# Six-rotor crop-spraying drone, 16 litres

**Who needs it**
- Farm co-operatives and spraying contractors, who treat plots too small, wet or steep for a tractor. They order it as a kit from our catalogue.

**What it must do**
- Carry 16 L (16 kg) of water or pesticide.
- Hover fully loaded for 0.14 h, about 8 minutes, on no more than 5,550 W.
- Give a peak thrust of twice the loaded weight, for gusts.
- Spray at least 2 L/min, so that a tank is empty within one flight.
- Cover a swath of 4 m from 2 m above the crop.

**Handling**
- Two people lift it: at most 30 kg with battery and empty tank.
- It travels on a pickup bed 1.3 m wide.
- Packing it for the road and changing the battery take no tools.
- It survives a landing on level ground at twice its loaded weight.

**Environment**
- Spray, dust and sun, 0 to 40 °C. It is rinsed with a hose every day.

**Must fit**
- 44.4 V batteries, for the chargers our customers own.
- G1/4 thread at the tank's outlet, as on the sprayer fittings we stock.

**Volume and cost**
- 250 a year.
- Build cost of €4,000 without the battery.

**The maker**
- We are a small builder of farm sprayers.
- Tooling for the whole product may cost €60,000.
- Electronics are assembled in the same hall, and we have no closed booth for conductive dust.

---

**What six rotors must lift**

I budget 23 kg with the battery and an empty tank. The parts as I draw them come to about 26 kg, an estimate until one is weighed. With 16 kg of liquid that makes 42 kg, so each rotor hovers at 7 kg.

Propeller size decides the flight time. Ideal hover power is inversely proportional to diameter. A 762 mm propeller at 3,000 rpm should need 2.5 N·m, and the motor then draws 20.5 A. Six of them with pump and electronics draw 125 A, or 5,550 W at 44.4 V. Two six-cell 22 Ah packs in series hold 977 Wh; using 80 % of that gives 0.14 h. A 660 mm propeller would take 15 % more power and stop at 0.12 h, so 762 mm it is. Neighbouring shafts on a hexagon are as far apart as its radius, so a radius of 825 mm leaves 63 mm between discs.

At 4,200 rpm, lift grows with the square of speed to about 13.6 kg a rotor, for 4.9 N·m. The motor is rated at 2.5 N·m and peaks at 5.5, so hover uses all of its continuous rating. It drives the propeller directly. Lift pulls the lower 6001 bearing against its shoulder, with 133 N. One M5 screw and a retainer under that bearing hold the rotor down. With thread locker alone the screw could work loose and free a spinning rotor, so wedge-locking washers hold it to the retainer, and a pin keys the retainer to the shaft.

**Arms that thrust holds shut**

Open, the machine spans 2,412 mm over the tips, so the arms must fold. Folded sideways, an outer arm of 424 mm would end beside the next joint, 437 mm away, so its motor would have to pass that joint; and lift would do nothing to close the hinge. I fold the arms down instead, about a level pivot 32 mm below the tube's axis. Peak thrust makes 133 N × 388 mm = 52 N·m at the joint and presses its faces together. Over the 65 mm from pivot to the top of those faces, that loads the M5 bolt with 0.8 kN. The thumb latch has no thrust to carry; it keeps the arm up while the machine stands or lands. The bolt also squeezes a fibre washer, set to 7 N·m of drag, against about 6 N·m from the arm's weight, so a released arm should stay where it is left; that must be tried with a wet and a worn washer.

Carbon tube would be lighter, but sawing and drilling it makes conductive dust, for which we have no booth. I use 7075-T6 tube, 40 mm with a 1 mm wall. Where it leaves the root clamp, peak thrust gives 133 N × 655 mm = 87 N·m, or 75 MPa. The rotor rises 7.5 mm and tilts by 1 degree. A 30 mm tube of the same wall would rise 18 mm and tilt by 2.4 degrees. The bolts at the joint cross the tube at its neutral axis.

Each arm's root lies between two extruded clamp halves, screwed to two 2 mm plates of 7075 that stand 50 mm apart. The plates take the arm's moment as push and pull in their own planes.

**Where the heavy things go**

Liquid leaves in flight, so the tank sits centrally under the body. A battery on top of the canopy would put its current beside the compass and leave no clear sky for the satellite antenna. I sink it into a well in the tank's top. The well costs about 3.9 L; a long nose, which also carries the filler, wins part of that back. The battery is lifted 71 mm and drawn out aft over a lowered sill.

The tank is 3 mm HDPE, rotationally moulded: cheap tooling for one hollow piece with a well, a drain through its middle and a floor that falls to the outlet. It hangs between the legs on four M6 bolts.

The legs are 20 mm tube with a 1.5 mm wall and lean 22 degrees, which sets the skids 630 mm apart. A landing at twice the loaded weight puts 206 N on each leg. That would spread them, so two cross braces tie left to right. Below the brace the leg bends with 206 N × 38 mm = 7.9 N·m, or 21 MPa. The braces also carry the pump.

**Tooling for 250 a year**

Injection tools for two shells 362 mm across would swallow much of the tooling budget, so both are vacuum-formed from ASA. Blades and leg tees are needed by the thousand, so they are moulded in glass-filled nylon. Clamps and hangers are sawn from extrusions. Frame plates are laser-cut, and deck, battery tray and pump plate are routed from phenolic laminate. Hinges, controller boxes and hubs are milled.

Blades turn on 8 mm shoulder screws and are flung straight by their own pull, an estimated 2.6 kN at 4,200 rpm. For folding they swing back along the arm.

**Liquid and wires**

Four 110-015 nozzles pass 0.6 L/min each at 3 bar, 2.4 L/min together. The pump gives up to 5. They hang under the two side arms and the two rear arms; the outer pair is 1,666 mm apart. Liquid runs from the strainer through a flow meter and the pump, up the right rear leg, and through three tees to the arms. Flying 15 degrees nose-down may strand about 1.9 L. To empty the tank in one flight, the flight controller must reckon what is left from the filling and the flow meter, and fly the last 2 L nearly level; this is still to be programmed.

Two 12 AWG wires and a signal lead run inside each arm, with two coils of slack for the fold. Full thrust draws an estimated 360 A for a few seconds, so each battery pole has two 8 AWG leads and a plug good for 400 A peak. Pulling the plugs is the only stop that cuts the current. They sit among the propellers, so a radio switch also cuts all six throttle signals: the receiver has a wire of its own to a gate on the flight controller's outputs, past its processor. Losing the radio link doesn't shut the gate, so an automatic landing and shutdown has to be worked out. Plus and minus leads run as one bundle, and the compass stands 47 mm above the deck, because that current would turn its heading.

**Building and servicing it**

Board, shield plate and controller go onto the bottom plate first, then arms, ring plate, lower shell and legs. Braces, pump and skids follow. Motor pods slide onto the tubes, a locating screw sets each one, and their leads are drawn through. The tank slides in from the rear. Canopy, propellers and battery come last. Later, six screws open the canopy and three free the deck, and a pod comes off once its leads are unplugged and drawn out of the arm, any hose is unplugged, its locating screw is out and two pinch screws are loose.

**Check against the brief**

- 16 L: estimated at 16.4 L; to be tested by filling.
- 0.14 h on 5,550 W: not shown. The estimate reaches it with nothing to spare, and only with the present rotors. Those for full thrust may break it, so it must be worked out again with them, then tested.
- Thrust of twice the loaded weight: missed. 6 × 13.6 kg over 42 kg is 1.9, and perhaps 1.8 once the blades untwist. The aluminium airframe costs us this. Each rotor must give at least 14 kg at no more than 4,200 rpm: broader blades and a stronger motor have to be worked out, and may cost weight and hover power. They would draw at least 360 A × (14 / 13.6)^1.5 = 376 A, so the 400 A plugs must be checked as well, and the arms' 60 A plugs, which would carry 63 A.
- 2 L/min: the nozzles pass 2.4 at 3 bar, and a tank then lasts 6.7 minutes. Whether the pump holds that pressure isn't shown; we need its curve from the supplier.
- 4 m swath: to be tested under downwash.
- 30 kg: about 26 kg estimated; to be weighed.
- 1.3 m bed: met, 1,160 mm over the hub bolts with the arms folded square.
- No tools: met, with thumb latches, a strap and two plugs. Only 25 mm remains over the battery's handle for fingers.
- Landing: the legs' bending below the braces is low, 21 MPa where 7075-T6 yields at about 500, but the nylon tees and the legs' 7 mm tank-bolt holes are to be tested.
- Spray, dust, sun, rinsing and 0 to 40 °C: seals at seam, arms and leads; to be tested, as are the open motors, which hover at their full rating even at 40 °C.
- 44.4 V and G1/4: met, with two 22.2 V packs in series and a 13.16 mm thread of 1.337 mm pitch in the outlet cap.
- €4,000 and the €60,000 of tooling: not costed, which must be done before release. Formed shells, the rotationally moulded tank and sawn extrusions serve both.

Weak spots, all still open:
- The tank's eight moulded-in inserts need a trial with the moulder.
- Blade flutter is estimated to start near 4,700 rpm, not far above full speed; it wants a spin test. A blade could break off, so the speed controllers must be capped at 4,200 rpm, a setting that is still to be made, and the blades must still be stiffened.
- Nothing but friction holds folded blades; they need a tie for the road.
- The hose unions hang in their hoses; each wants a clip on its arm.

The model that follows doesn't have the stiffer, broader blades and the stronger motor yet. We will not release it until the safer blades and the full thrust are in place.

design.py (build123d, millimetres) builds the pieces and their assembly, and ends with product, the parts list, where each made piece names the folder of its shop programs. Its other words: bodies: what moves as one, the first standing still; joins: how the copies of a body hold; joints: a tree, each at 0 in the pose drawn; stops: copies that meet at the end of a range; springs: their two ends; cables: drawn only; order: each copy with the way it comes from, and how far; show: about six seconds of the product at work; carries: the load of its use; yearly: how many are made in a year; spec: the ratings, loads, sizes and flows of such a product; drives: what moves each axis; tools: tool points with their payload; balances: it walks, flies, swims or balances. Part 1 of 3:

FILE: design.py
"""Six-rotor crop sprayer with a 16 litre tank. x points forward, toward the filler."""

import functools
import math

from build123d import *


def sin(angle):
    return math.sin(math.radians(angle))


def cos(angle):
    return math.cos(math.radians(angle))


def tan(angle):
    return math.tan(math.radians(angle))


def polar(radius, angle):
    return radius * cos(angle), radius * sin(angle)


def corners(x, y):
    return [(x, y), (-x, y), (-x, -y), (x, -y)]


X, Y, Z = Vector(1, 0, 0), Vector(0, 1, 0), Vector(0, 0, 1)
RISING = (Align.CENTER, Align.CENTER, Align.MIN)
HANGING = (Align.CENTER, Align.CENTER, Align.MAX)
CLEAR = {3: 3.4, 4: 4.5, 5: 5.5, 6: 6.6}  # clearance holes
PITCH = {3: 0.5, 4: 0.7, 5: 0.8, 6: 1.0}
LEAD_IN = 0.5
EDGE_BREAK = 0.4  # where a hand meets a turned edge
STRETCH = 0.97  # the bore of rubber or foam, over the tube that it grips
AIRFRAME, LAMINATE, FILLED_NYLON = "aluminium 7075-T6", "phenolic laminate", "PA6-GF30"

# ---- Layout
ARM_Z, ROTOR_R, HINGE_R = 505, 825, 437
ARM_ANGLES = [30 + 60 * k for k in range(6)]
SPRAY_ARMS = [1, 2, 3, 4]  # the side and rear arms
TUBE_D, TUBE_WALL = 40, 1
TUBE_START, TUBE_END = 112, 861
LOCATING_HOLE = 4.1  # in each arm tube, for the pin or screw that clocks it and sets its reach
ARM_LEADS = [(4.4, -4.6, 210), (4.4, 4.6, 330), (2.5, 0, 90)]  # minus, plus and throttle: size, place in their row, bearing in the coil
COIL_FROM, COIL_LEAD, COIL_R = TUBE_START + 35, 95, 13

# ---- Canopy and lower shell, from the arm axis
SHELL_AT_ARM, SHELL_BETWEEN, SHELL_CORNER, SHELL_WALL, SHELL_DRAFT = 181, 174, 30, 2, 3
CANOPY_H, CANOPY_DOME_R, SHELL_EDGE, BELLY_H = 97, 325, 9, 41
SHELL_SCREW_Z, SHELL_SEAM, SHELL_WASHER_T, SHELL_WASHER_SET = 9, 1.6, 1.7, 0.3
SEAM_WEB, SEAM_LIP, SEAM_LIP_T = 2, 7, 0.8  # the seal between the shells
SEAL_NECK_L, SEAL_D, SEAL_T = 5, 53, 4
ARM_HOLE, SEAL_NECK_D, SEAL_BORE = 46, 46.6, 39  # shells and tube squeeze the seal's neck by a fifth
WINDOW_D, WINDOW_SHIFT, WINDOW_DEPTH = 52, 6, 16  # round the leg sockets
GLANDS = [(118, 0, 32, 36), (28, -99, 20, 24)]  # x, y, thread, flats: for the battery's leads, and for those of pump and meter
GLAND_L, GLAND_THREAD_L, GLAND_NUT_T, MAIN_WIRES, SMALL_WIRES = 26, 9, 5, corners(4.5, 4.5), corners(2, 2)
LEAD_HOLES = [(x, y, flats + 6) for x, y, _, flats in GLANDS]

# ---- Centre frame
PLATE_T, PLATE_Z, PLATE_GAP, WELL_R = 2, 25, 5, 85
ROOT_FROM, ROOT_L, ROOT_ARCH, ROOT_COLUMN, ROOT_SLIT, ROOT_BOLT_Y, ROOT_BOLT_IN = 118, 52, 4, 8, 1, 26, 8
ROOT_MIDDLE, ROOT_PIN_L = ROOT_FROM + ROOT_L / 2, 8
POST_T, POST_BACK, POST_HOLE_R, POST_THREAD = 8, 159, 164, 9
POST_SIDES = [(0, 0), (60, 38), (120, -38), (180, 0), (240, 38), (300, -38)]  # side of the shell, shift along it
DECK_T, DECK_R, DECK_STAND_R, DECK_STAND_ANGLES = 2, 106, 97, (60, 180, 300)
DECK_SLOT, DECK_SLOT_X, DECK_SLOT_Y = (30, 8), 55, (-36, -18, 0, 18, 36)
ACCESS_D = 8
BOARD_R, BOARD_T, BOARD_LIFT, BOARD_HOLE_D = 70, 2, 5, 3.2
BOARD_HOLES = corners(30, 52)
BATTERY_PAD_X, LEAD_PAD_RING, LEAD_PAD_HOLE, PLUS_SLOT, MINUS_PAD_Y = 57, 2.5, 5, 9, 13  # for 8 AWG: both plus leads in one slot, and a minus lead each side of it
BATTERY_PADS = [(BATTERY_PAD_X - PLUS_SLOT / 2, 0), (BATTERY_PAD_X, MINUS_PAD_Y), (BATTERY_PAD_X + PLUS_SLOT / 2, 0), (BATTERY_PAD_X, -MINUS_PAD_Y)]
SHIELD_L, SHIELD_W, SHIELD_T, SHIELD_LIFT = 92, 120, 1.5, 16
XT60, XT30, XT30_Y = (17, 15.5, 8.2), (15.5, 10, 5.2), 8  # AMASS housings: length, width, height
XT60_MOUTH, XT60_REACH, XT60_PITCH, XT60_PIN_HOLE = BOARD_R - 1, 15.35, 7.2, 2.7
XT30_MOUTH, XT30_REACH, XT30_PITCH, XT30_PIN_HOLE = BOARD_R - 2, 14, 5, 1.9
CONTROLLER, POWER_MODULE, RECEIVER, ANTENNA = (72, 46, 18), (44, 30, 14), (46, 28, 12), (60, 15)
PAD_T, POWER_MODULE_Y, RECEIVER_Y = 3, -42, 60
MAST_H, MAST_D, MAST_FOOT, MAST_HOLES = 47, 30, 7, [polar(10, angle) for angle in DECK_STAND_ANGLES]  # lifts the compass to the crown, away from the main current
SIGNAL_PLUG, SIGNAL_Z = (12, 9, 6), 17
# The flight controller's keyed sockets: the side's bearing, and the shift along it
SIGNAL_PORTS = {"arm 1": (0, 16), "arm 2": (90, 0), "arm 3": (180, -16), "arm 4": (180, 16), "arm 5": (270, 0), "arm 6": (0, -16),
                "antenna": (0, 5), "power": (0, -5), "receiver": (180, -5), "pump": (270, 24), "meter": (270, 12)}

# ---- Arm hinge, from the joint face; it folds down
SLEEVE_R, SLEEVE_FLAT, SLEEVE_L, SLEEVE_STOP, SLEEVE_WAY = 23, 22.5, 57, 10, 34
GLUE_GAP, SLEEVE_BOLT_X, LUG_BLEND = 0.2, 47, 4.2
PIVOT_Z, KNUCKLE_R, PIVOT_HOLE = -32, 8, 5.05
FORK_W, FORK_L, FORK_SLOT, FORK_FLOOR, FORK_HEEL_R = 36, 15, 18, 8.2, 6
TONGUE_W, TONGUE_L = 16, 12
# The hinge bolt drives a sliding bush through one cheek, which presses the tongue onto a fibre washer
BRAKE_D, THRUST_BUSH_D, THRUST_BUSH_L, CONE_WASHER_D, CONE_WASHER_H = 15, 10, 12, 11, 1.4
CHEEK_W, CHEEK_TOP, CHEEK_SLOT, CHEEK_FLOOR, CHEEK_L = 20, 33, 10.4, 23.3, 19
PIN_D, PIN_HOLE, PIN_Z, CATCH_X, LATCH_X = 4, 3.98, 28.5, -7, 11
LATCH_W, LATCH_TOP, LATCH_NOSE, LATCH_TAIL, LATCH_HOLE, LATCH_OPEN = 10, 38, -21, 32, 4.05, 18
HOOK_Z, HOOK_PLAY, THROAT_SLOPE, TAIL_Z = 25, 0.1, 25, 33
SPRING_X, SPRING_D, SPRING_WIRE, SPRING_SEAT_D, SPRING_FOOT, SPRING_HEAD = 23.5, 6, 0.6, 6.5, 21.7, 34.5
# The tongue's heel meets the floor of the fork just past the square.
FOLD = round(45 + math.degrees(math.acos(KNUCKLE_R / math.hypot(FORK_FLOOR, KNUCKLE_R))) + 45 - math.degrees(math.atan2(KNUCKLE_R, FORK_FLOOR)), 1)

# ---- Motor pod, from the rotor axis and the tube axis
CLAMP_FROM, CLAMP_TO, CLAMP_MITRE, CLAMP_WALL = -60, 46, 18, 2
FLANGE_W, FLANGE_T, FLANGE_TOP = 64, 4, 23
EAR_OUT, EAR_SLIT, EAR_UNDER, EAR_OVER, PINCH_Y, PINCH_X = 30.5, 1.5, 4, 6, 26.5, (-48, 0)
SEAT_W, SEAT_Z, LOCATING_X = 14, -25, -40
MOTOR_HOLES = corners(27, 27)
BOX_FROM, BOX_TO, BOX_W, BOX_H, BOX_WALL, BOX_NOSE_R, BOX_TAIL_R, BOX_NOTCH = -89, 55, 66, 15, 2, 14, 6, 8
COVER_T, COVER_HOLES = 2, [(-83, 27), (-83, -27)]
LAMP_W, LEAD_NOTCH_W, PHASE_X = 36, 18, 33
BUSH_T, BUSH_SQUEEZE, BUSH_SLIT, DRAIN_X, DRAIN_D = 5, 1, 0.5, -81, 3.4
ESC, ESC_X = (78, 42, 12), -39  # a bare board, for which the box is case and heat sink
PHASE_D, PHASE_YS, PHASE_PLUG, PHASE_SLOT = 3.5, (-7, 0, 7), (6, 22), (22, 8)
SADDLE_FROM, SADDLE_TO, SADDLE_T, PORT_X, PORT_D, PORT_WAY = -169, -100, 2.5, -155, 20, 16  # an XT60 plug passes
TAPE_X, TAPE_W, TAPE_T = -124, 38, 0.5
MOTOR_Z = FLANGE_TOP + BOX_H + COVER_T

# ---- Motor, from its foot
BASE_D, BASE_T = 92, 8
BASE_STEP_D, BASE_STEP, BOSS_D, BOSS_TOP, BOSS_WAY = 46, 14, 38, 30, 25
AIR_R, AIR_W, AIR_ARC = 33, 14, 44
BEARING_BORE, BEARING_D, BEARING_W, BEARING_LOW, BEARING_PRESS, JOURNAL_PLAY = 12, 28, 8, 8, 0.008, 0.01  # 6001 on g5 and in N7
SHAFT_END = BEARING_LOW + 0.5  # short, so that the retainer clamps both inner rings and their spacer against the shaft's shoulder
STATOR_D, STATOR_H, SLOTS, POLES, MAGNET_RING_D = 96, 12, 36, 42, 104
BELL_D, BELL_FOOT, BELL_RIM, BELL_CROWN, BELL_TOP, BELL_HUB_D = 108, 9.5, 30.5, 37.5, 41, 44
BELL_LEDGE, BELL_EAVE, BELL_CEILING = 27, 29.5, 34
VENT_R, VENT_W, VENT_ARC, VENTS = 38, 10, 24, 6
SHAFT_SEAT_D, SHAFT_PRESS, SHAFT_HEAD_D, SHAFT_HEAD_T, SHAFT_THREAD = 15, 0.04, 18, 2, 11
RETAINER_D, RETAINER_T, SPACER_D, SPACER_BORE, SPACER_L = 16, 2, 16, 12.1, BOSS_TOP - BEARING_LOW - 2 * BEARING_W
LOCK_PIN_D, LOCK_PIN_L, LOCK_PIN_R, LOCK_PIN_HOLE, LOCK_PIN_WAY = 1.5, 5, 4.2, 1.48, 1.7  # pressed into the retainer, free in the shaft's end
WEDGE_D, WEDGE_BORE, WEDGE_T = 9, 5.4, 1.8

# ---- Propeller, 30 x 9 inch, from the top of the bell
PROP_R, BLADE_PIVOT, HUB_W, HUB_T, HUB_BOSS_L, HUB_BOSS_R, HUB_WAY = 381, 30, 28, 6.5, 29, 2, 12
HUB_HOLES, BLADE_HOLES = corners(10, 10), [(BLADE_PIVOT, 0), (-BLADE_PIVOT, 0)]
SHOULDER_D, SHOULDER_L, SHOULDER_THREAD, SHOULDER_HEAD, HEAD_SEAT_D, HEAD_SEAT_H = 8, 16, 11, (13, 5.5), 13.5, 3  # ISO 7379
HUB_PILOT_D, HUB_PILOT_H = SHAFT_HEAD_D + 0.1, SHAFT_HEAD_T + 0.5  # on the shaft's head
WASHER_T, BLADE_ROOT_T, BLADE_NECK, BLADE_DRAFT, HUB_PLATE_T, NUT_WASHER_T = 1, 8, 22, 2, 3, 1.6
BLADE_BUSH_D, BLADE_HOLE = 10, 9.9  # a bronze bush is pressed into the eye
HUB_H = HUB_T + 2 * WASHER_T + BLADE_ROOT_T
# From the pivot: station, chord, thickness, pitch angle, height of the edges, camber in per cent
BLADE_ROWS = [(BLADE_NECK, HUB_W, BLADE_ROOT_T, 0, BLADE_ROOT_T, 0),  # the root's own section, so that the shank flows from it with no step
              (43, 34, 6.4, 9, 3.4, 2), (71, 54, 5.2, 19, 1.2, 4), (99, 66, 4.8, 18, 1, 4), (127, 69, 4.8, 15, 1, 4), (155, 67, 4.6, 12.5, 1, 4), (183, 63, 4.3, 10.5, 1, 4),
              (211, 58, 3.9, 9, 1, 4), (239, 53, 3.5, 8, 1, 4), (267, 47, 3, 7, 1, 4), (295, 41, 2.5, 6, 1, 4), (323, 32, 2, 5.5, 1, 4), (PROP_R - BLADE_PIVOT, 16, 1.5, 5, 1, 3)]
BLADE_SKIN, FLUTE_W, FLUTE_FILLET, EYE_POCKET_R, EYE_POCKET_W, EYE_POCKET_ARC = 3, 4, 1, 10, 2.6, 40  # the root is cored from below
FLUTES = [((7, -8), (68, -5)), ((11, 0), (74, 4)), ((7, 8), (68, 12))]
BLADE_HEADING = -30
BLADE_SWING = 96.6  # until the neck meets the hub's boss

# ---- Nozzle, from its own axis and the tube axis
NOZZLE_X, NOZZLE_SCREW_X = 8, 15
STUB_FLANGE_T, STUB_D, STUB_END = 4, 22, -55
ROOT_BUSH_D, ROOT_BUSH_L, ROOT_BUSH_HEAD_D, ROOT_BUSH_HEAD_T = 5, 3.4, 8, 0.8
ROD_D, ROD_END, VALVE_Z, BARB_X, TIP_TOP, TIP_END = 16, -105, -125, -17, -144, -175
ROD_WALL = 1.5

# ---- Landing gear
LEG_X, LEG_LEAN, LEG_D, SKID_Y, SKID_Z, SKID_L = 70, 22, 20, 315, 15, 520
LEG_WALL = 1.5
SOCK_D, SOCK_FROM = 30, 94
SOCKET_D, SOCKET_H, SOCKET_NECK_D, SOCKET_L, SOCKET_FLOOR, SOCKET_BOLT, SOCKET_THREAD = 44, 26, 27, 55, 19, 43, 10
SOCKET_HOLES = corners(11, 11)
LEG_RUN = (ARM_Z - PLATE_Z - PLATE_T - SKID_Z) / cos(LEG_LEAN)
LEG_TOP_Y, LEG_L = SKID_Y - LEG_RUN * sin(LEG_LEAN), 470  # the leg's foot bears on the skid
TIE_RUNS, SMALL_BUNDLE_D = (385, 275, 185), 5  # up the leg
TEE_WALL, TEE_SLIT, TEE_BRANCH, TEE_BOLT_OFF, TEE_DRAFT, SKID_TEE_L, BRACE_TEE_L = 3, 0.8, 40, 7.5, 2, 46, 60
TEE_PILOT, TEE_BOSS_D, TEE_BOSS_H, TEE_BLEND = 2.3, 6.4, 11, 0.8
TEE_PAD_D, TEE_PAD_H, TEE_PIN_RUN = 9, 14.5, 30  # for the bolts through both halves and each tube
BRACE_D, BRACE_Z, BRACE_L = 16, 110, 523
BRACE_RUN, BRACE_REACH = (BRACE_Z - SKID_Z) / cos(LEG_LEAN), SKID_Y - (BRACE_Z - SKID_Z) * tan(LEG_LEAN)
PUMP_Y, PUMP_Z, PUMP_HEAD_X, PUMP_END_X, PUMP_PORT = -175, 72, -50, 85, 14
PUMP_PLATE, PUMP_PLATE_T, PUMP_HOLES = (117, 92), 3, [(15 + x, y) for x, y in corners(22, 20)]
CLIP_L, CLIP_WALL, CLIP_EAR, CLIP_EAR_T, CLIP_SLIT, CLIP_BOLT, CLIP_Y = 17, 2.5, 22, 3, 1.5, 16.5, 37

# ---- Tank, from the floor. A side: its bearing, its distance at the belt, its lean above and below the belt
TANK_BELT, TANK_TOP, TANK_FLOOR, TANK_STEP, TANK_STEP_X, TANK_WALL, TANK_ROUND = 262, 346, 135, 318, -96, 3, 16
TANK_HALF = 170
TANK_SIDES = [(0, 262, 35, 38), (45, 235, 22, 30), (90, TANK_HALF, LEG_LEAN, 32), (135, 239, 12, 27), (180, 198, 6, 12)]
NOSE_SIDES = [(0, 407, 25, 25), (45, 311, 25, 25), (80, 134, 25, 25), (180, -150, 3, 3)]
NOSE_TOP, NOSE_SLOPE, NOSE_CHIN, NOSE_FLOOR = 298, 17, 245, 192
SUMP_TO, SUMP_HALF, FLOOR_RISE, FLOOR_SIDE_RISE = -82, 32, 10, 8
BAY_X, BAY_L, BAY_W, BAY_FLOOR = 10, 240, 148, 236
CHIMNEY_X, CHIMNEY_D = 40, 22  # drains the battery bay right through the tank
FILLER_X, FILLER_D, FILLER_TOP, FILLER_WAY, FILLER_PITCH = 322, 80, 330, 62, 3
OUTLET_X, OUTLET_D, OUTLET_END, OUTLET_WAY, OUTLET_PITCH = -112, 44, 108, 24, 2
NECK_FLANGE, NECK_RELIEF, NECK_UNDERCUT, NECK_CHAMFER, NECK_SPIGOT = 4, 8, 2, 1.5, 2  # the necks are welded on
FILLER_HOLE, OUTLET_HOLE = (way + 2 * NECK_SPIGOT + 0.5 for way in (FILLER_WAY, OUTLET_WAY))
CAP_WALL, CAP_DEPTH, CAP_RELIEF, CAP_LID, GASKET_T, GASKET_SET = 5, 20, 6, 4, 2, 1.6
VENT_X, VENT_D, VENT_WAY = 160, 8, 4  # on the top deck, so that the tank fills above its nose
ELBOW_THREAD, ELBOW_PITCH, OUTLET_LID = 13.16, 1.337, 12  # G1/4
STRAINER_D, STRAINER_RECESS, STRAINER_SEAT = 20, 30, 1.5
HANGER_Z, HANGER_L, HANGER_W, HANGER_WALL, HANGER_PAD = 308, 22, 13, 4.5, 15.5
HANGER_PLAY, TANK_BOSS_D, TANK_BOSS_H, TANK_BOLT_HOLE = 0.4, 22, 14, 7
INSERT_D, INSERT_L, INSERT_THREAD = 14, 14, 11  # moulded in, so that the bolts clamp metal only
TANK_GAP = (SKID_Y - (TANK_BELT - SKID_Z) * tan(LEG_LEAN) - TANK_HALF) * cos(LEG_LEAN)
HANGER_RUN = (HANGER_Z + TANK_GAP * sin(LEG_LEAN) - SKID_Z) / cos(LEG_LEAN)
TRAY, TRAY_T, TRAY_LIFT, TRAY_HOLES = (232, 144), 2, 4, corners(88, 38)
TRAY_Z = BAY_FLOOR + TRAY_LIFT
BATTERY, BATTERY_PAD, HANDLE_X, HANDLE_W, HANDLE_H = (228, 134, 96), (194, 12, 8), -32, 96, 22  # round two packs of 206 x 91 x 62
BATTERY_PAD_Y, TRAY_WASHER_T = 55, 1.6
BATTERY_TOP = TRAY_T + BATTERY_PAD[2] + BATTERY[2]
STRAP_X, STRAP_W, STRAP_T, STRAP_END, BUCKLE = -6, 25, 1.5, 278, (31, 20, 4)
BATTERY_LIFT = TANK_STEP + 3 - (TRAY_Z + BATTERY_TOP - BATTERY[2])  # clears the sill, and leaves 25 mm for the fingers over the handle
ELBOW_Z, METER_FROM, METER_TO = 66, 30, 92
MAIN_PLUGS, MAIN_PLUG_D, MAIN_PLUG_L = [(178, -50, 375), (178, -30, 375)], 19, 52
HOSE_Z, UNION_R, UNION_L, HOSE_TEE_ARM, HOSE_TEE_R, HOSE_TEE_Y, HOSE_TEE_DROP = -45, 738, 36, 19, 146, 78, 10
TEE_PAD, TEE_FOOT = (16, 10, 2), 8.4


def plan(sides):
    """The corners of a convex outline whose sides are (bearing, distance)."""
    return [((p * sin(b) - q * sin(a)) / sin(b - a), (q * cos(a) - p * cos(b)) / sin(b - a)) for (a, p), (b, q) in zip(sides, sides[1:] + sides[:1])]


def facing(point, way):
    """The place of a screw, nut or pin whose own z points this way."""
    return Plane(point, z_dir=way).location


def rod(diameter, start, end, mode=Mode.ADD):
    """A round feature from one point to another, on the part that is being built."""
    run = Vector(end) - Vector(start)
    add(Solid.make_cylinder(diameter / 2, run.length, Plane(start, z_dir=run)), mode=mode)


def bore(diameter, start, end):
    rod(diameter, start, end, Mode.SUBTRACT)


def blind_thread(size, start, way, depth):
    """A tapped hole, with the run-out of its core hole behind it."""
    bore(size, start, Vector(start) + way * depth)
    bore(size - PITCH[size], start, Vector(start) + way * (depth + 2.6 * PITCH[size]))


def turned(profile):
    """A piece revolved about z from (radius, height) corners."""
    with BuildPart() as piece:
        with BuildSketch(Plane.XZ):
            Polygon(*profile, align=None)
        revolve(axis=Axis.Z)
    return piece.part


def ring(outer, inner, length):
    with BuildPart() as piece:
        Cylinder(outer / 2, length, align=RISING)
        Hole(inner / 2)
    return piece.part


def tube(diameter, length, cross_holes=(), wall=TUBE_WALL):
    """A length of tube along z; a cross hole is (height, diameter, axis)."""
    with BuildPart() as piece:
        add(ring(diameter, diameter - 2 * wall, length))
        for height, size, way in cross_holes:
            bore(size, Vector(0, 0, height) - Vector(way) * diameter, Vector(0, 0, height) + Vector(way) * diameter)
    return piece.part


def plate(outline, thickness):
    with BuildPart() as piece:
        extrude(outline, thickness)
    return piece.part


def case(size, corner):
    with BuildPart() as piece:
        with BuildSketch():
            RectangleRounded(*size[:2], corner)
        extrude(amount=size[2])
    return piece.part


def holes(points, diameter):
    """Round holes in the sketch that is being drawn."""
    add([Pos(*point) * Face(Wire.make_circle(diameter / 2)) for point in points], mode=Mode.SUBTRACT)


def inside_corners(part):
    """The edges where two faces meet in a sharp hollow."""
    found = []
    for edge in part.edges():
        normals = [face.normal_at(edge @ 0.5) for face in part.faces() if edge in face.edges()]
        if len(normals) == 2 and normals[0].dot(normals[1]) < 0.95 and part.is_inside(edge @ 0.5 + (normals[0] - normals[1]) / 10):
            found.append(edge)
    return found


def kidneys(radius, width, arc, count):
    with BuildSketch() as sketch:
        for k in range(count):
            with BuildLine(mode=Mode.PRIVATE) as middle:
                CenterArc((0, 0), radius, 360 * k / count - arc / 2, arc)
            SlotArc(middle.wire(), width)
    return sketch.sketch


# ================================================================ Body
POSTS = [Rot(0, 0, side) * Pos(0, shift) for side, shift in POST_SIDES]
POST_HOLES = [tuple((post * Pos(POST_HOLE_R, 0)).position)[:2] for post in POSTS]
ROOT_BOLTS = [(x, y) for x in (ROOT_FROM + ROOT_BOLT_IN, ROOT_FROM + ROOT_L - ROOT_BOLT_IN) for y in (-ROOT_BOLT_Y, ROOT_BOLT_Y)]
ROOT_HOLES = [tuple(Vector(*point).rotate(Axis.Z, angle))[:2] for angle in ARM_ANGLES for point in ROOT_BOLTS]
ROOT_PINCHES = [tuple(Vector(ROOT_MIDDLE, y).rotate(Axis.Z, angle))[:2] for angle in ARM_ANGLES for y in (-ROOT_BOLT_Y, ROOT_BOLT_Y)]
DECK_HOLES = [polar(DECK_STAND_R, angle) for angle in DECK_STAND_ANGLES]
LEG_TOPS = corners(LEG_X, LEG_TOP_Y)
LEG_HOLES = [(x + dx, y + dy) for x, y in LEG_TOPS for dx, dy in SOCKET_HOLES]
WINDOWS = corners(LEG_X, LEG_TOP_Y + WINDOW_SHIFT)


def shell_screw(up, inset=0):
    """Where a rim screw meets the shell's side, and the way that its head faces."""
    normal = Vector(cos(SHELL_DRAFT), 0, up * sin(SHELL_DRAFT))
    return facing(Vector(SHELL_BETWEEN - SHELL_SCREW_Z * tan(SHELL_DRAFT), 0, up * SHELL_SCREW_Z) - normal * inset, normal)


def body_plan(inset):
    """Twelve sides: a face for each arm, and one between."""
    with BuildSketch() as sketch:
        Polygon(*plan([(a, (SHELL_AT_ARM if a % 60 else SHELL_BETWEEN) - inset) for a in range(0, 360, 30)]), align=None)
        fillet(sketch.vertices(), SHELL_CORNER - inset)
    return sketch.sketch


@functools.cache
def shell_solid(up, inset):
    """The canopy (up = 1) or the belly (up = -1) as a solid, inset from its skin."""
    height = CANOPY_H if up > 0 else BELLY_H - inset
    with BuildPart() as solid:
        loft([body_plan(inset), Pos(0, 0, up * height) * body_plan(inset + height * tan(SHELL_DRAFT))], ruled=True)
        if up > 0:
            with Locations((0, 0, CANOPY_H - CANOPY_DOME_R)):
                Sphere(CANOPY_DOME_R - inset, rotation=(0, 90, 0), mode=Mode.INTERSECT)
        fillet(solid.faces().sort_by(SortBy.AREA).filter_by(lambda face: abs(face.center().Z) > 1)[-1].edges(), SHELL_EDGE - inset)
    return solid.part


def shell(up):
    with BuildPart() as piece:
        add(shell_solid(up, 0))
        add(shell_solid(up, SHELL_WALL), mode=Mode.SUBTRACT)
        Box(3 * SHELL_AT_ARM, 3 * SHELL_AT_ARM, SHELL_SEAM, mode=Mode.SUBTRACT)
        for angle in ARM_ANGLES:
            bore(ARM_HOLE, polar(SHELL_AT_ARM - 10, angle), polar(SHELL_AT_ARM + 5, angle))
        for post in POSTS:
            bore(CLEAR[3], (post * shell_screw(up, -1)).position, (post * shell_screw(up, 2 * SHELL_WALL)).position)
    return piece.part


def make_canopy():
    return shell(1)


def make_lower_shell():
    with BuildPart() as piece:
        add(shell(-1))
        for x, y, size in [(x, y, WINDOW_D) for x, y in WINDOWS] + LEAD_HOLES:
            bore(size, (x, y, -BELLY_H - 1), (x, y, WINDOW_DEPTH - BELLY_H))
    return piece.part


ROOT_SEAL = [(SEAL_BORE / 2, -SEAL_NECK_L), (SEAL_NECK_D / 2, -SEAL_NECK_L), (SEAL_NECK_D / 2, 0), (SEAL_D / 2, 0), (SEAL_D / 2 - 0.5, SEAL_T / 2), (SEAL_NECK_D / 2 - 1, SEAL_T), (SEAL_BORE / 2, SEAL_T)]


def make_root_seal():
    return turned(ROOT_SEAL)


def make_seam_seal():
    """From one arm to the next: a web that the shells squeeze, and a lip that lies over both."""
    with BuildPart() as piece:
        for outer, inner, height, arm_hole in ((-SEAM_LIP_T, 0.2, SEAM_LIP, SEAL_D), (0.2, SHELL_WALL, SEAM_WEB, SEAL_NECK_D)):
            with BuildPart():
                with BuildSketch():
                    Polygon((0, 0), polar(2 * SHELL_AT_ARM, -30), polar(2 * SHELL_AT_ARM, 30), align=None)
                    add(body_plan(outer), mode=Mode.INTERSECT)
                    add(body_plan(inner), mode=Mode.SUBTRACT)
                extrude(amount=height / 2, both=True)
                for angle in (-30, 30):
                    bore(arm_hole, polar(SHELL_AT_ARM - 10, angle), polar(SHELL_AT_ARM + 5, angle))
    return piece.part


def frame_outline():
    with BuildSketch() as sketch:
        add(body_plan(PLATE_GAP))
        holes(ROOT_HOLES, CLEAR[4])
        holes(POST_HOLES + DECK_HOLES, CLEAR[3])
    return sketch.sketch


def make_bottom_plate():
    with BuildPart() as piece:
        with BuildSketch():
            add(frame_outline())
            holes(LEG_HOLES, CLEAR[4])
            holes(BOARD_HOLES, CLEAR[3])
            for x, y, size, _ in GLANDS:
                holes([(x, y)], size + 0.4)
        extrude(amount=PLATE_T)
    return piece.part


def make_ring_plate():
    with BuildPart() as piece:
        with BuildSketch():
            add(frame_outline())
            Circle(WELL_R, mode=Mode.SUBTRACT)
            holes(LEG_HOLES + ROOT_PINCHES, ACCESS_D)  # for the key: down to the sockets' screws, and at the clamp screws
        extrude(amount=PLATE_T)
    return piece.part


def make_deck():
    with BuildPart() as piece:
        with BuildSketch() as sketch:
            RegularPolygon(DECK_R + 4, 6)
            fillet(sketch.vertices(), 20)
            holes(DECK_HOLES + MAST_HOLES, CLEAR[3])
            with Locations(*[(x, y) for x in (-DECK_SLOT_X, DECK_SLOT_X) for y in DECK_SLOT_Y]):
                SlotOverall(*DECK_SLOT, mode=Mode.SUBTRACT)
        extrude(amount=DECK_T)
    return piece.part


def root_clamp_section():
    """An arch over the tube between two bolt columns."""
    with BuildSketch() as sketch:
        Circle(TUBE_D / 2 + ROOT_ARCH)
        with Locations((ROOT_BOLT_Y, 0), (-ROOT_BOLT_Y, 0)):
            Rectangle(ROOT_COLUMN, 2 * PLATE_Z)
        Circle(TUBE_D / 2, mode=Mode.SUBTRACT)
        split(bisect_by=Plane.XZ.offset(-ROOT_SLIT / 2), keep=Keep.BOTTOM)
        fillet(sketch.vertices().filter_by_position(Axis.Y, 5, PLATE_Z - 5), 1.5)
    return sketch.sketch


ROOT_PLATE_HOLES, ROOT_PINCH_HOLES = corners(ROOT_L / 2 - ROOT_BOLT_IN, ROOT_BOLT_Y), [(0, -ROOT_BOLT_Y), (0, ROOT_BOLT_Y)]


def root_clamp(pinch_hole):
    """Half a clamp: its plate is screwed to its corners, and two screws in the middle draw the halves together."""
    with BuildPart() as piece:
        extrude(Plane.YZ * root_clamp_section(), ROOT_L / 2, both=True)
        with Locations(*ROOT_PLATE_HOLES):
            Hole(4 / 2)
        with Locations(*ROOT_PINCH_HOLES):
            Hole(pinch_hole / 2)
    return piece.part


def make_root_saddle():
    with BuildPart() as piece:
        add(root_clamp(4))
        Hole(PIN_HOLE / 2)
    return piece.part


def make_root_cap():
    return root_clamp(CLEAR[4])


def rim_post_outline():
    """Its outer edge is a roof that lies against both shells."""
    ridge = SHELL_BETWEEN - SHELL_WALL - POST_HOLE_R
    eave, back = ridge - PLATE_Z * tan(SHELL_DRAFT), POST_BACK - POST_HOLE_R
    with BuildSketch() as sketch:
        Polygon((back, -PLATE_Z), (eave, -PLATE_Z), (ridge, 0), (eave, PLATE_Z), (back, PLATE_Z), align=None)
    return sketch.sketch


def make_rim_post():
    with BuildPart() as piece:
        extrude(Plane.XZ * rim_post_outline(), POST_T / 2, both=True)
        for up in (1, -1):
            blind_thread(3, (0, 0, up * PLATE_Z), Z * -up, POST_THREAD)
            bore(3, *[(Pos(-POST_HOLE_R, 0) * shell_screw(up, depth)).position for depth in (0, 20)])
    return piece.part


XT60_PINS = [[tuple(Vector(XT60_MOUTH - XT60_REACH, side * XT60_PITCH / 2).rotate(Axis.Z, angle))[:2] for side in (-1, 1)] for angle in ARM_ANGLES]  # minus, plus
XT30_PINS = [[(XT30_REACH - XT30_MOUTH, y + side * XT30_PITCH / 2) for side in (-1, 1)] for y in (-XT30_Y, XT30_Y)]


def make_power_board():
    with BuildPart() as piece:
        with BuildSketch():
            Circle(BOARD_R)
            holes(BOARD_HOLES, BOARD_HOLE_D)
            holes(BATTERY_PADS[1::2], LEAD_PAD_HOLE)
            with Locations((BATTERY_PAD_X, 0)):
                SlotCenterToCenter(PLUS_SLOT, LEAD_PAD_HOLE, mode=Mode.SUBTRACT)
            holes([pin for pair in XT60_PINS for pin in pair], XT60_PIN_HOLE)
            holes([pin for pair in XT30_PINS for pin in pair], XT30_PIN_HOLE)
        extrude(amount=BOARD_T)
    return piece.part


def make_shield_plate():
    with BuildPart() as piece:
        with BuildSketch():
            RectangleRounded(SHIELD_L, SHIELD_W, 16)
            holes(BOARD_HOLES, CLEAR[3])
        extrude(amount=SHIELD_T)
    return piece.part


# ================================================================ Arm
INNER_L, OUTER_FROM = HINGE_R - SLEEVE_STOP - TUBE_START, HINGE_R + SLEEVE_STOP
PORT_ON_TUBE, POD_ON_TUBE = (ROTOR_R + x - OUTER_FROM for x in (PORT_X, LOCATING_X))


def make_inner_tube():
    with BuildPart() as piece:
        add(tube(TUBE_D, INNER_L, [(HINGE_R - SLEEVE_BOLT_X - TUBE_START, CLEAR[3], (1, 0, 0))]))
        bore(LOCATING_HOLE, (0, 0, ROOT_MIDDLE - TUBE_START), (0, -TUBE_D, ROOT_MIDDLE - TUBE_START))
    return piece.part


def make_outer_tube():
    with BuildPart() as piece:
        add(tube(TUBE_D, TUBE_END - OUTER_FROM, [(SLEEVE_BOLT_X - SLEEVE_STOP, CLEAR[3], (1, 0, 0))]))
        bore(PORT_D, (0, 0, PORT_ON_TUBE), (0, TUBE_D, PORT_ON_TUBE))
        bore(LOCATING_HOLE, (0, 0, POD_ON_TUBE), (0, -TUBE_D, POD_ON_TUBE))
    return piece.part


def lead_row(outline, leads=ARM_LEADS):
    """A rubber seal round a row of leads, slit so that it is laid on behind their plugs."""
    with BuildPart() as piece:
        with BuildSketch():
            add(outline)
            for size, x, *_ in leads:
                holes([(x, 0)], size * STRETCH)
            with Locations((leads[0][1], 0)):
                Rectangle(TUBE_D, BUSH_SLIT, align=(Align.MIN, Align.CENTER), mode=Mode.SUBTRACT)
        extrude(amount=BUSH_T)
    return piece.part


def make_port_bung():
    return lead_row(Circle(PORT_WAY / STRETCH / 2))


def make_root_bung():
    """Shuts the arm off from the body; each lead is pushed in through a slit."""
    with BuildPart() as piece:
        with BuildSketch():
            Circle((TUBE_D / 2 - TUBE_WALL) / STRETCH)
            for size, _, bearing in ARM_LEADS:
                with PolarLocations(COIL_R, 1, bearing):
                    Circle(size * STRETCH / 2, mode=Mode.SUBTRACT)
                    Rectangle(COIL_R, BUSH_SLIT, align=(Align.MIN, Align.CENTER), mode=Mode.SUBTRACT)
        extrude(amount=BUSH_T)
    return piece.part


def sleeve_section(lug_w=0, cheeks=False):
    """Across the arm: the sleeve, with the lug under it and the latch's cheeks on it."""
    with BuildSketch() as sketch:
        Circle(SLEEVE_R)
        Rectangle(2 * SLEEVE_FLAT, 3 * SLEEVE_R, mode=Mode.INTERSECT)
        if lug_w:
            Rectangle(lug_w, KNUCKLE_R - PIVOT_Z, align=(Align.CENTER, Align.MAX))
        if cheeks:
            Rectangle(CHEEK_W, CHEEK_TOP, align=(Align.CENTER, Align.MIN))
        roots = [v for v in sketch.vertices() if abs(math.hypot(v.X, v.Y) - SLEEVE_R) < 0.01 and abs(v.Y) > SLEEVE_R / 2]
        if roots:
            fillet(roots, LUG_BLEND)
    return sketch.sketch


def hinge_half(way, lug_w, lug_l, cheek_l, pin_x):
    """A sleeve that runs from the joint face along x (way = 1) or against it."""
    with BuildPart() as piece:
        for section, length in ((sleeve_section(), SLEEVE_L), (sleeve_section(lug_w), lug_l), (sleeve_section(cheeks=True), cheek_l)):
            extrude(Plane.YZ * section, length, dir=(way, 0, 0))
        rod(2 * KNUCKLE_R, (0, -lug_w / 2, PIVOT_Z), (0, lug_w / 2, PIVOT_Z))
        with Locations((0, 0, CHEEK_FLOOR)):
            Box(2 * SLEEVE_L, CHEEK_SLOT, CHEEK_TOP, align=RISING, mode=Mode.SUBTRACT)
        bore(SLEEVE_WAY, (0, 0, 0), (way * SLEEVE_L, 0, 0))
        bore(TUBE_D + GLUE_GAP, (way * SLEEVE_STOP, 0, 0), (way * SLEEVE_L, 0, 0))
        chamfer(piece.edges().filter_by(GeomType.CIRCLE).filter_by(lambda edge: abs(edge.radius - SLEEVE_WAY / 2) < 0.01).sort_by(Axis.X)[0 if way > 0 else -1], LEAD_IN)  # the leads bend over it
        chamfer(piece.faces().sort_by(Axis.X)[-1 if way > 0 else 0].inner_wires()[0].edges(), LEAD_IN)
        for size, x, z in ((PIVOT_HOLE, 0, PIVOT_Z), (PIN_HOLE, pin_x, PIN_Z), (CLEAR[3], way * SLEEVE_BOLT_X, 0)):
            bore(size, (x, -SLEEVE_R, z), (x, SLEEVE_R, z))
    return piece.part


def make_hinge_fork():
    with BuildPart() as piece:
        add(hinge_half(-1, FORK_W, FORK_L, FORK_L, CATCH_X))
        with Locations((-FORK_FLOOR, 0, 0)):
            Box(3 * KNUCKLE_R, FORK_SLOT, 2 * SLEEVE_R, align=(Align.MIN, Align.CENTER, Align.MAX), mode=Mode.SUBTRACT)
        fillet(piece.edges().filter_by(Axis.Y).group_by(Axis.Z)[0].sort_by(Axis.X)[0], FORK_HEEL_R)
        bore(THRUST_BUSH_D, (0, -FORK_W, PIVOT_Z), (0, 0, PIVOT_Z))
    return piece.part


def make_hinge_tongue():
    with BuildPart() as piece:
        add(hinge_half(1, TONGUE_W, TONGUE_L, CHEEK_L, LATCH_X))
        bore(SPRING_SEAT_D, (SPRING_X, 0, SPRING_FOOT), (SPRING_X, 0, CHEEK_TOP))
    return piece.part


def latch_outline():
    """Hook with its ramp, the throat that rests on the catch pin, hub, and the thumb tail whose heel is the open stop."""
    hook, rest, heel_x = CATCH_X - PIN_D / 2 - HOOK_PLAY, CHEEK_FLOOR + 0.5, LATCH_TAIL - 2.5
    throat = [(x, PIN_Z + PIN_D / 2 / cos(THROAT_SLOPE) - (x - CATCH_X) * tan(THROAT_SLOPE)) for x in (hook, 1.5)]
    heel = PIN_Z + (SLEEVE_R - PIN_Z + (LATCH_TAIL - LATCH_X) * sin(LATCH_OPEN)) / cos(LATCH_OPEN)
    hub = LATCH_X + PIN_Z - rest
    radii = [((hook - 2.5, HOOK_Z), 1), ((hook, HOOK_Z), 0), (throat[0], 1.6), (throat[1], 1.8), ((1.5, rest), 0), ((hub, rest), PIN_Z - rest - 0.1), ((hub, TAIL_Z), 1.8),
             ((heel_x, TAIL_Z), 1.8), ((heel_x, heel), 0), ((LATCH_TAIL, heel), 0), ((LATCH_TAIL, LATCH_TOP), 1.5), ((LATCH_NOSE, LATCH_TOP), 1.5), ((LATCH_NOSE, LATCH_TOP - 3.5), 1)]
    with BuildSketch() as sketch:
        Polygon(*[point for point, _ in radii], align=None)
        for point, radius in radii:
            if radius:
                fillet(sketch.vertices().sort_by_distance(point)[0], radius)
        holes([(LATCH_X, PIN_Z)], LATCH_HOLE)
    return sketch.sketch


def make_latch():
    with BuildPart() as piece:
        extrude(Plane.XZ * latch_outline(), LATCH_W / 2, both=True)
        bore(SPRING_SEAT_D, (SPRING_X, 0, TAIL_Z - 1), (SPRING_X, 0, SPRING_HEAD))
    return piece.part


def make_latch_spring():
    return ring(SPRING_D, SPRING_D - 2 * SPRING_WIRE, SPRING_HEAD - SPRING_FOOT)


def make_cable_saddle():
    """A rubber half shell on the outer tube, with a grommet for the controller's leads."""
    with BuildPart() as piece:
        rod(TUBE_D + 2 * SADDLE_T, (SADDLE_FROM - PORT_X, 0, 0), (SADDLE_TO - PORT_X, 0, 0))
        bore(TUBE_D, (SADDLE_FROM - PORT_X, 0, 0), (SADDLE_TO - PORT_X, 0, 0))
        split(bisect_by=Plane.XY)
        rod(PORT_D, (0, 0, TUBE_D / 2 - 4.5), (0, 0, TUBE_D / 2 + 5))
        Hole(PORT_WAY / 2)
    return piece.part


def make_saddle_tape():
    """Wound round saddle and tube."""
    def wrap(grow):
        over, under = TUBE_D / 2 + SADDLE_T + grow, TUBE_D / 2 + grow
        leave = math.degrees(math.acos(under / over))
        with BuildSketch() as sketch:
            with BuildLine():
                top = CenterArc((0, 0), over, 0, 180)
                bottom = CenterArc((0, 0), under, 180 + leave, 180 - 2 * leave)
                Line(top @ 1, bottom @ 0)
                Line(bottom @ 1, top @ 0)
            make_face()
        return sketch.sketch

    return plate(wrap(TAPE_T) - wrap(0), TAPE_W)


# ================================================================ Motor pod
def motor_clamp_section():
    """A ring with pinch ears, a flange for the controller box and a seat for the nozzle."""
    with BuildSketch() as sketch:
        Circle(TUBE_D / 2 + CLAMP_WALL)
        with Locations((0, FLANGE_TOP - FLANGE_T / 2)):
            Rectangle(FLANGE_W, FLANGE_T)
        Rectangle(SEAT_W, -SEAT_Z, align=(Align.CENTER, Align.MAX))
        with Locations((0, -EAR_UNDER - EAR_SLIT / 2)):
            Rectangle(EAR_OUT, EAR_UNDER + EAR_SLIT + EAR_OVER, align=Align.MIN)
        fillet([v for v in sketch.vertices() if abs(math.hypot(v.X, v.Y) - TUBE_D / 2 - CLAMP_WALL) < 0.01 and abs(v.Y) > 1], 1.5)
        Circle(TUBE_D / 2, mode=Mode.SUBTRACT)
    return sketch.sketch


def make_motor_clamp():
    with BuildPart() as piece:
        extrude(Plane.YZ.offset(CLAMP_FROM) * motor_clamp_section(), 2 * -CLAMP_FROM + 10, dir=(1, 0, 0))
        split(bisect_by=Plane((CLAMP_TO, 0, 0), z_dir=(-cos(CLAMP_MITRE), 0, sin(CLAMP_MITRE))))
        chamfer(piece.faces().sort_by(Axis.X)[0].inner_wires()[0].edges(), LEAD_IN)
        Box(4 * CLAMP_TO, FLANGE_W, EAR_SLIT, align=(Align.CENTER, Align.MIN, Align.CENTER), mode=Mode.SUBTRACT)
        for x, y in MOTOR_HOLES:
            bore(CLEAR[4], (x, y, FLANGE_TOP - FLANGE_T - 1), (x, y, FLANGE_TOP))
        with BuildSketch(Plane.XY.offset(-10)):  # the ears give way to the motor screws
            with Locations(*[(x, y + 5) for x, y in MOTOR_HOLES if y > 0]):
                SlotCenterToCenter(10, ACCESS_D, rotation=90)
        extrude(amount=20, mode=Mode.SUBTRACT)
        for x in PINCH_X:
            bore(CLEAR[4], (x, PINCH_Y, -10), (x, PINCH_Y, 0))
            bore(4, (x, PINCH_Y, 0), (x, PINCH_Y, 10))
        for x in (NOZZLE_X - NOZZLE_SCREW_X, NOZZLE_X + NOZZLE_SCREW_X):
            bore(3, (x, 0, SEAT_Z), (x, 0, 0))
        bore(4, (LOCATING_X, 0, SEAT_Z), (LOCATING_X, 0, 0))
    return piece.part


def box_outline(inset=0):
    with BuildSketch() as sketch:
        with Locations((BOX_FROM + inset, 0)):
            Rectangle(BOX_TO - BOX_FROM - 2 * inset, BOX_W - 2 * inset, align=(Align.MIN, Align.CENTER))
        fillet(sketch.vertices().group_by(Axis.X)[-1], BOX_NOSE_R - inset)
        fillet(sketch.vertices().group_by(Axis.X)[0], BOX_TAIL_R - inset)
    return sketch.sketch


def box_pocket():
    """The controller's room, round the six screw bosses."""
    with BuildSketch() as sketch:
        add(box_outline(BOX_WALL))
        with Locations(*[(x, math.copysign(BOX_W / 2, y)) for x, y in MOTOR_HOLES]):
            SlotCenterToCenter(BOX_W - 2 * MOTOR_HOLES[0][1], 9, rotation=90, mode=Mode.SUBTRACT)
        with Locations(*[(BOX_FROM, math.copysign(BOX_W / 2, y)) for _, y in COVER_HOLES]):
            RectangleRounded(20, 20, 4, mode=Mode.SUBTRACT)
        sharp = [v for v in sketch.vertices() if (abs(abs(v.Y) - BOX_W / 2 + BOX_WALL) < 0.01 and v.X < BOX_TO - BOX_NOSE_R - 1) or abs(v.X - BOX_FROM - BOX_WALL) < 0.01]
        fillet(sharp, 3.2)
    return sketch.sketch


def make_controller_box():
    with BuildPart() as piece:
        extrude(box_outline(), BOX_H)
        extrude(Pos(0, 0, BOX_WALL) * box_pocket(), BOX_H, mode=Mode.SUBTRACT)
        chamfer(piece.faces().sort_by(Axis.Z)[-1].inner_wires()[0].edges(), LEAD_IN)
        for x, width in ((BOX_TO, LAMP_W), (BOX_FROM, LEAD_NOTCH_W)):
            with Locations((x, 0, BOX_H - BOX_NOTCH)):
                Box(4 * BOX_WALL, width, BOX_NOTCH, align=RISING, mode=Mode.SUBTRACT)
        with Locations(*MOTOR_HOLES):
            Hole(CLEAR[4] / 2)
        with Locations(*COVER_HOLES):
            Hole(3 / 2)
        with Locations((DRAIN_X, 0)):
            Hole(DRAIN_D / 2)
    return piece.part


def make_lead_bush():
    """Fills the box's notch; the cover squeezes it onto the leads."""
    return lead_row(Rectangle(LEAD_NOTCH_W, BOX_NOTCH + BUSH_SQUEEZE))


def make_phase_bush():
    """Fills the cover's slot, under the motor."""
    return lead_row(SlotOverall(*[size + BUSH_SQUEEZE for size in PHASE_SLOT]), [(PHASE_D, y) for y in PHASE_YS])


def make_box_cover():
    with BuildPart() as piece:
        with BuildSketch():
            add(box_outline())
            holes(MOTOR_HOLES, CLEAR[4])
            holes(COVER_HOLES, CLEAR[3])
            with Locations((PHASE_X, 0)):
                SlotOverall(*PHASE_SLOT, rotation=90, mode=Mode.SUBTRACT)
        extrude(amount=COVER_T)
    return piece.part


SEAT_R = (BEARING_D - BEARING_PRESS) / 2
MOTOR_BASE = [(SEAT_R + LEAD_IN, 0), (BASE_D / 2 - 1, 0), (BASE_D / 2, 1), (BASE_D / 2, BASE_T), (BASE_STEP_D / 2, BASE_T), (BASE_STEP_D / 2, BASE_STEP), (BOSS_D / 2, BASE_STEP),
              (BOSS_D / 2, BOSS_TOP - LEAD_IN), (BOSS_D / 2 - LEAD_IN, BOSS_TOP), (SEAT_R + LEAD_IN, BOSS_TOP), (SEAT_R, BOSS_TOP - LEAD_IN), (SEAT_R, BOSS_TOP - BEARING_W),
              (BOSS_WAY / 2, BOSS_TOP - BEARING_W), (BOSS_WAY / 2, BEARING_LOW + BEARING_W), (SEAT_R, BEARING_LOW + BEARING_W), (SEAT_R, LEAD_IN)]
BELL = [(MAGNET_RING_D / 2 + LEAD_IN, BELL_FOOT), (BELL_D / 2 - EDGE_BREAK, BELL_FOOT), (BELL_D / 2, BELL_FOOT + EDGE_BREAK), (BELL_D / 2, BELL_RIM), (BELL_D / 2 - 1.5, BELL_RIM + 1.5),
        (BELL_HUB_D / 2, BELL_CROWN), (BELL_HUB_D / 2, BELL_TOP - EDGE_BREAK), (BELL_HUB_D / 2 - EDGE_BREAK, BELL_TOP),
        (SHAFT_SEAT_D / 2 + LEAD_IN, BELL_TOP), (SHAFT_SEAT_D / 2, BELL_TOP - LEAD_IN), (SHAFT_SEAT_D / 2, BELL_CEILING), (BELL_HUB_D / 2 - 2, BELL_CEILING), (MAGNET_RING_D / 2 - 1.5, BELL_EAVE),
        (MAGNET_RING_D / 2 - 1.5, BELL_LEDGE), (MAGNET_RING_D / 2, BELL_LEDGE), (MAGNET_RING_D / 2, BELL_FOOT + LEAD_IN)]
JOURNAL_R, SHAFT_SEAT_R = (BEARING_BORE - JOURNAL_PLAY) / 2, (SHAFT_SEAT_D + SHAFT_PRESS) / 2
SHAFT = [(0, SHAFT_END), (JOURNAL_R - LEAD_IN, SHAFT_END), (JOURNAL_R, SHAFT_END + LEAD_IN), (JOURNAL_R, BOSS_TOP), (SHAFT_SEAT_R - 0.3, BOSS_TOP), (SHAFT_SEAT_R, BOSS_TOP + 0.3), (SHAFT_SEAT_R, BELL_TOP),
         (SHAFT_HEAD_D / 2, BELL_TOP), (SHAFT_HEAD_D / 2, BELL_TOP + SHAFT_HEAD_T - LEAD_IN), (SHAFT_HEAD_D / 2 - LEAD_IN, BELL_TOP + SHAFT_HEAD_T), (0, BELL_TOP + SHAFT_HEAD_T)]


def make_motor_base():
    with BuildPart() as piece:
        add(turned(MOTOR_BASE))
        extrude(kidneys(AIR_R, AIR_W, AIR_ARC, 4), BASE_T, mode=Mode.SUBTRACT)
        with Locations(*MOTOR_HOLES):
            Hole(4 / 2)
    return piece.part


def make_motor_bell():
    with BuildPart() as piece:
        add(turned(BELL))
        extrude(kidneys(VENT_R, VENT_W, VENT_ARC, VENTS), BELL_TOP, mode=Mode.SUBTRACT)
        with Locations(*HUB_HOLES):
            Hole(3 / 2)
    return piece.part


def make_motor_shaft():
    with BuildPart() as piece:
        add(turned(SHAFT))
        blind_thread(5, (0, 0, SHAFT_END), Z, SHAFT_THREAD)
        bore(LOCK_PIN_WAY, (LOCK_PIN_R, 0, SHAFT_END), (LOCK_PIN_R, 0, SHAFT_END + 3))
    return piece.part


def make_retainer():
    """A pin keys it to the shaft, so that its screw has something fixed to lock against."""
    with BuildPart() as piece:
        add(ring(RETAINER_D, CLEAR[5], RETAINER_T))
        bore(LOCK_PIN_HOLE, (LOCK_PIN_R, 0, 0), (LOCK_PIN_R, 0, RETAINER_T))
    return piece.part


def make_bearing_spacer():
    return ring(SPACER_D, SPACER_BORE, SPACER_L)

def make_stator():
    """A laminated yoke with 36 wound teeth."""
    with BuildPart() as piece:
        with BuildSketch():
            Circle(STATOR_D / 2 - 12)
            with PolarLocations(STATOR_D / 2 - 6.6, SLOTS):
                Rectangle(13, 3.6)
            Circle((BOSS_D + 0.05) / 2, mode=Mode.SUBTRACT)
        extrude(amount=STATOR_H)
        with PolarLocations(STATOR_D / 2 - 7.5, SLOTS):
            with Locations((0, 0, STATOR_H / 2)):
                Box(10, 5.6, STATOR_H + 5)
    return piece.part


def make_magnet_ring():
    """A steel ring lined with 42 magnets."""
    with BuildPart() as piece:
        with BuildSketch():
            Circle((MAGNET_RING_D - 0.05) / 2)
            Circle(MAGNET_RING_D / 2 - 1.5, mode=Mode.SUBTRACT)
            with PolarLocations(STATOR_D / 2 + 1.7, POLES):
                Rectangle(2.2, 5.6)
        extrude(amount=STATOR_H + 2)
    return piece.part


def hub_outline():
    with BuildSketch() as sketch:
        SlotCenterToCenter(2 * BLADE_PIVOT, HUB_W)
        holes(BLADE_HOLES, SHOULDER_D)
        holes(HUB_HOLES, CLEAR[3])
        holes([(0, 0)], HUB_WAY)
    return sketch.sketch


def hub_boss():
    with BuildSketch() as sketch:
        add(hub_outline())
        RectangleRounded(HUB_BOSS_L, HUB_W, HUB_BOSS_R, mode=Mode.INTERSECT)
    return sketch.sketch


def make_prop_hub():
    with BuildPart() as piece:
        extrude(hub_outline(), HUB_T)
        extrude(hub_boss(), HUB_H)
        with Locations(*BLADE_HOLES):
            Cylinder(HEAD_SEAT_D / 2, HEAD_SEAT_H, align=RISING, mode=Mode.SUBTRACT)
        Cylinder(HUB_PILOT_D / 2, HUB_PILOT_H, align=RISING, mode=Mode.SUBTRACT)
        Cone(HUB_PILOT_D / 2 + LEAD_IN, HUB_PILOT_D / 2, LEAD_IN, align=RISING, mode=Mode.SUBTRACT)
    return piece.part


def make_hub_plate():
    return plate(hub_outline(), HUB_PLATE_T)


SWELL = {0: 0, 0.08: 0.55, 0.32: 1, 0.65: 0.72, 1: 0}  # thickness along the chord


def blade_line(row, hand, side):
    """The upper skin (side = 1), the mean line (0) or the lower skin (-1) of a section, from the leading edge, which is the high one."""
    station, chord, thickness, pitch, edge, camber = row
    heights = [chord * ((0.5 - u) * tan(pitch) + camber / 25 * u * (1 - u)) + side * (edge + (thickness - edge) * swell) / 2 for u, swell in SWELL.items()]
    width = chord - abs(side) * edge * tan(BLADE_DRAFT)
    return Edge.make_spline([(station, hand * width * (0.5 - u), z) for u, z in zip(SWELL, heights)], parameters=list(SWELL))


def aerofoil(row, hand):
    over, mean, under = (blade_line(row, hand, side) for side in (1, 0, -1))
    return Wire([over, Edge.make_line(over @ 1, mean @ 1), Edge.make_line(mean @ 1, under @ 1), under, Edge.make_line(under @ 0, mean @ 0), Edge.make_line(mean @ 0, over @ 0)])


def solid_blade(hand):
    """hand: 1 turns anticlockwise, seen from above."""
    with BuildPart() as piece:
        with BuildSketch():
            Circle(HUB_W / 2)
            Rectangle(2 * BLADE_NECK, HUB_W, align=(Align.MIN, Align.CENTER))
        extrude(amount=BLADE_ROOT_T / 2, both=True, taper=BLADE_DRAFT)
        split(bisect_by=Plane.YZ.offset(BLADE_NECK), keep=Keep.BOTTOM)
        add(Solid.make_loft([aerofoil(row, hand) for row in BLADE_ROWS]))
    return piece.part


def blade(hand):
    solid = solid_blade(hand)
    with BuildPart() as piece:
        add(solid)
        with BuildPart(mode=Mode.SUBTRACT) as cores:
            with BuildSketch(Plane.XY.offset(-BLADE_ROOT_T)):
                add(kidneys(EYE_POCKET_R, EYE_POCKET_W, EYE_POCKET_ARC, 5).faces().sort_by(Axis.X)[-3:], rotation=180)
                for (x0, y0), (x1, y1) in FLUTES:
                    SlotCenterPoint(((x0 + x1) / 2, hand * (y0 + y1) / 2), (x1, hand * y1), FLUTE_W)
            extrude(amount=2 * BLADE_ROOT_T, taper=1)
            add(Pos(0, 0, -BLADE_SKIN) * solid, mode=Mode.INTERSECT)
            floors = cores.faces().filter_by(lambda face: face.normal_at().Z > 0.5).edges()
            walls = cores.faces().filter_by(lambda face: abs(face.normal_at().Z) < 0.1).edges()
            fillet([edge for edge in floors if edge in walls], FLUTE_FILLET)
        bore(BLADE_HOLE, (0, 0, -BLADE_ROOT_T), (0, 0, BLADE_ROOT_T))
    return piece.part


def make_blade_ccw():
    return blade(1)


def make_blade_cw():
    return blade(-1)


# ================================================================ Nozzle
def make_nozzle_root():
    """Soft, so that the rod yields when it is struck."""
    with BuildPart() as piece:
        with BuildSketch():
            SlotCenterToCenter(2 * NOZZLE_SCREW_X, 12)
            Circle(STUB_D / 2 + 1)
            holes([(NOZZLE_SCREW_X, 0), (-NOZZLE_SCREW_X, 0)], ROOT_BUSH_D)
        extrude(amount=-STUB_FLANGE_T)
        Cone(STUB_D / 2 - 1, STUB_D / 2, SEAT_Z - STUB_END, align=HANGING)
        bore(ROD_D * STRETCH, (0, 0, -STUB_FLANGE_T), (0, 0, STUB_END))
    return piece.part


ROOT_BUSH_H = ROOT_BUSH_L + ROOT_BUSH_HEAD_T
ROOT_BUSH = [(CLEAR[3] / 2, 0), (ROOT_BUSH_D / 2, 0), (ROOT_BUSH_D / 2, -ROOT_BUSH_L), (ROOT_BUSH_HEAD_D / 2, -ROOT_BUSH_L), (ROOT_BUSH_HEAD_D / 2, -ROOT_BUSH_H), (CLEAR[3] / 2, -ROOT_BUSH_H)]


def make_root_bush():
    """Lets the screw come up tight on metal, with the rubber squeezed by 15 %."""
    return turned(ROOT_BUSH)


def make_nozzle_rod():
    return tube(ROD_D, SEAT_Z - STUB_FLANGE_T - ROD_END, wall=ROD_WALL)


def make_nozzle_body():
    """Spigot, drip valve, and the hose's barb with its union nut."""
    with BuildPart() as piece:
        rod(ROD_D - 2 * ROD_WALL - GLUE_GAP, (0, 0, ROD_END + 18), (0, 0, ROD_END))
        rod(18, (0, 0, ROD_END), (0, 0, TIP_TOP))
        rod(17, (0, 0, VALVE_Z), (-24, 0, VALVE_Z))
        rod(25, (-22, 0, VALVE_Z), (-36, 0, VALVE_Z))
        rod(7, (BARB_X, 0, VALVE_Z), (BARB_X, 0, ROD_END))
        rod(11, (BARB_X, 0, ROD_END - 7), (BARB_X, 0, ROD_END))
        bore(4, (BARB_X, 0, VALVE_Z), (BARB_X, 0, ROD_END))
        bore(6, (BARB_X - 4, 0, VALVE_Z), (4, 0, VALVE_Z))
        bore(5, (0, 0, VALVE_Z), (0, 0, TIP_TOP))
    return piece.part


def make_nozzle_tip():
    """Winged bayonet cap with its screen and flat-fan tip."""
    with BuildPart() as piece:
        add(turned([(2.5, TIP_TOP), (2.5, TIP_END + 4), (0.75, TIP_END + 2), (0.75, TIP_END), (5, TIP_END), (6, TIP_END + 6), (12, TIP_END + 7), (14.5, TIP_END + 14), (14.5, TIP_TOP)]))
        with Locations((0, 15, TIP_TOP - 11), (0, -15, TIP_TOP - 11)):
            Box(4, 8, 18)
    return piece.part


# ================================================================ Landing gear
SOCKET_FACE = Plane((0, 0, 0), x_dir=(1, 0, 0), z_dir=(0, sin(LEG_LEAN), cos(LEG_LEAN)))
SOCKET_CROWN = SOCKET_D / 2 * tan(LEG_LEAN) + 0.5
LEG_SOCKET = [(0, SOCKET_CROWN), (0, -SOCKET_FLOOR), ((LEG_D + GLUE_GAP) / 2, -SOCKET_FLOOR), ((LEG_D + GLUE_GAP) / 2, LEAD_IN - SOCKET_L), ((LEG_D + GLUE_GAP) / 2 + LEAD_IN, -SOCKET_L),
              (SOCKET_NECK_D / 2 - LEAD_IN, -SOCKET_L), (SOCKET_NECK_D / 2, LEAD_IN - SOCKET_L), (SOCKET_NECK_D / 2, -SOCKET_H - 5), (SOCKET_D / 2, -SOCKET_H + 2), (SOCKET_D / 2, SOCKET_CROWN)]
LEG_FOOT = LEG_RUN - SOCKET_FLOOR - LEG_L
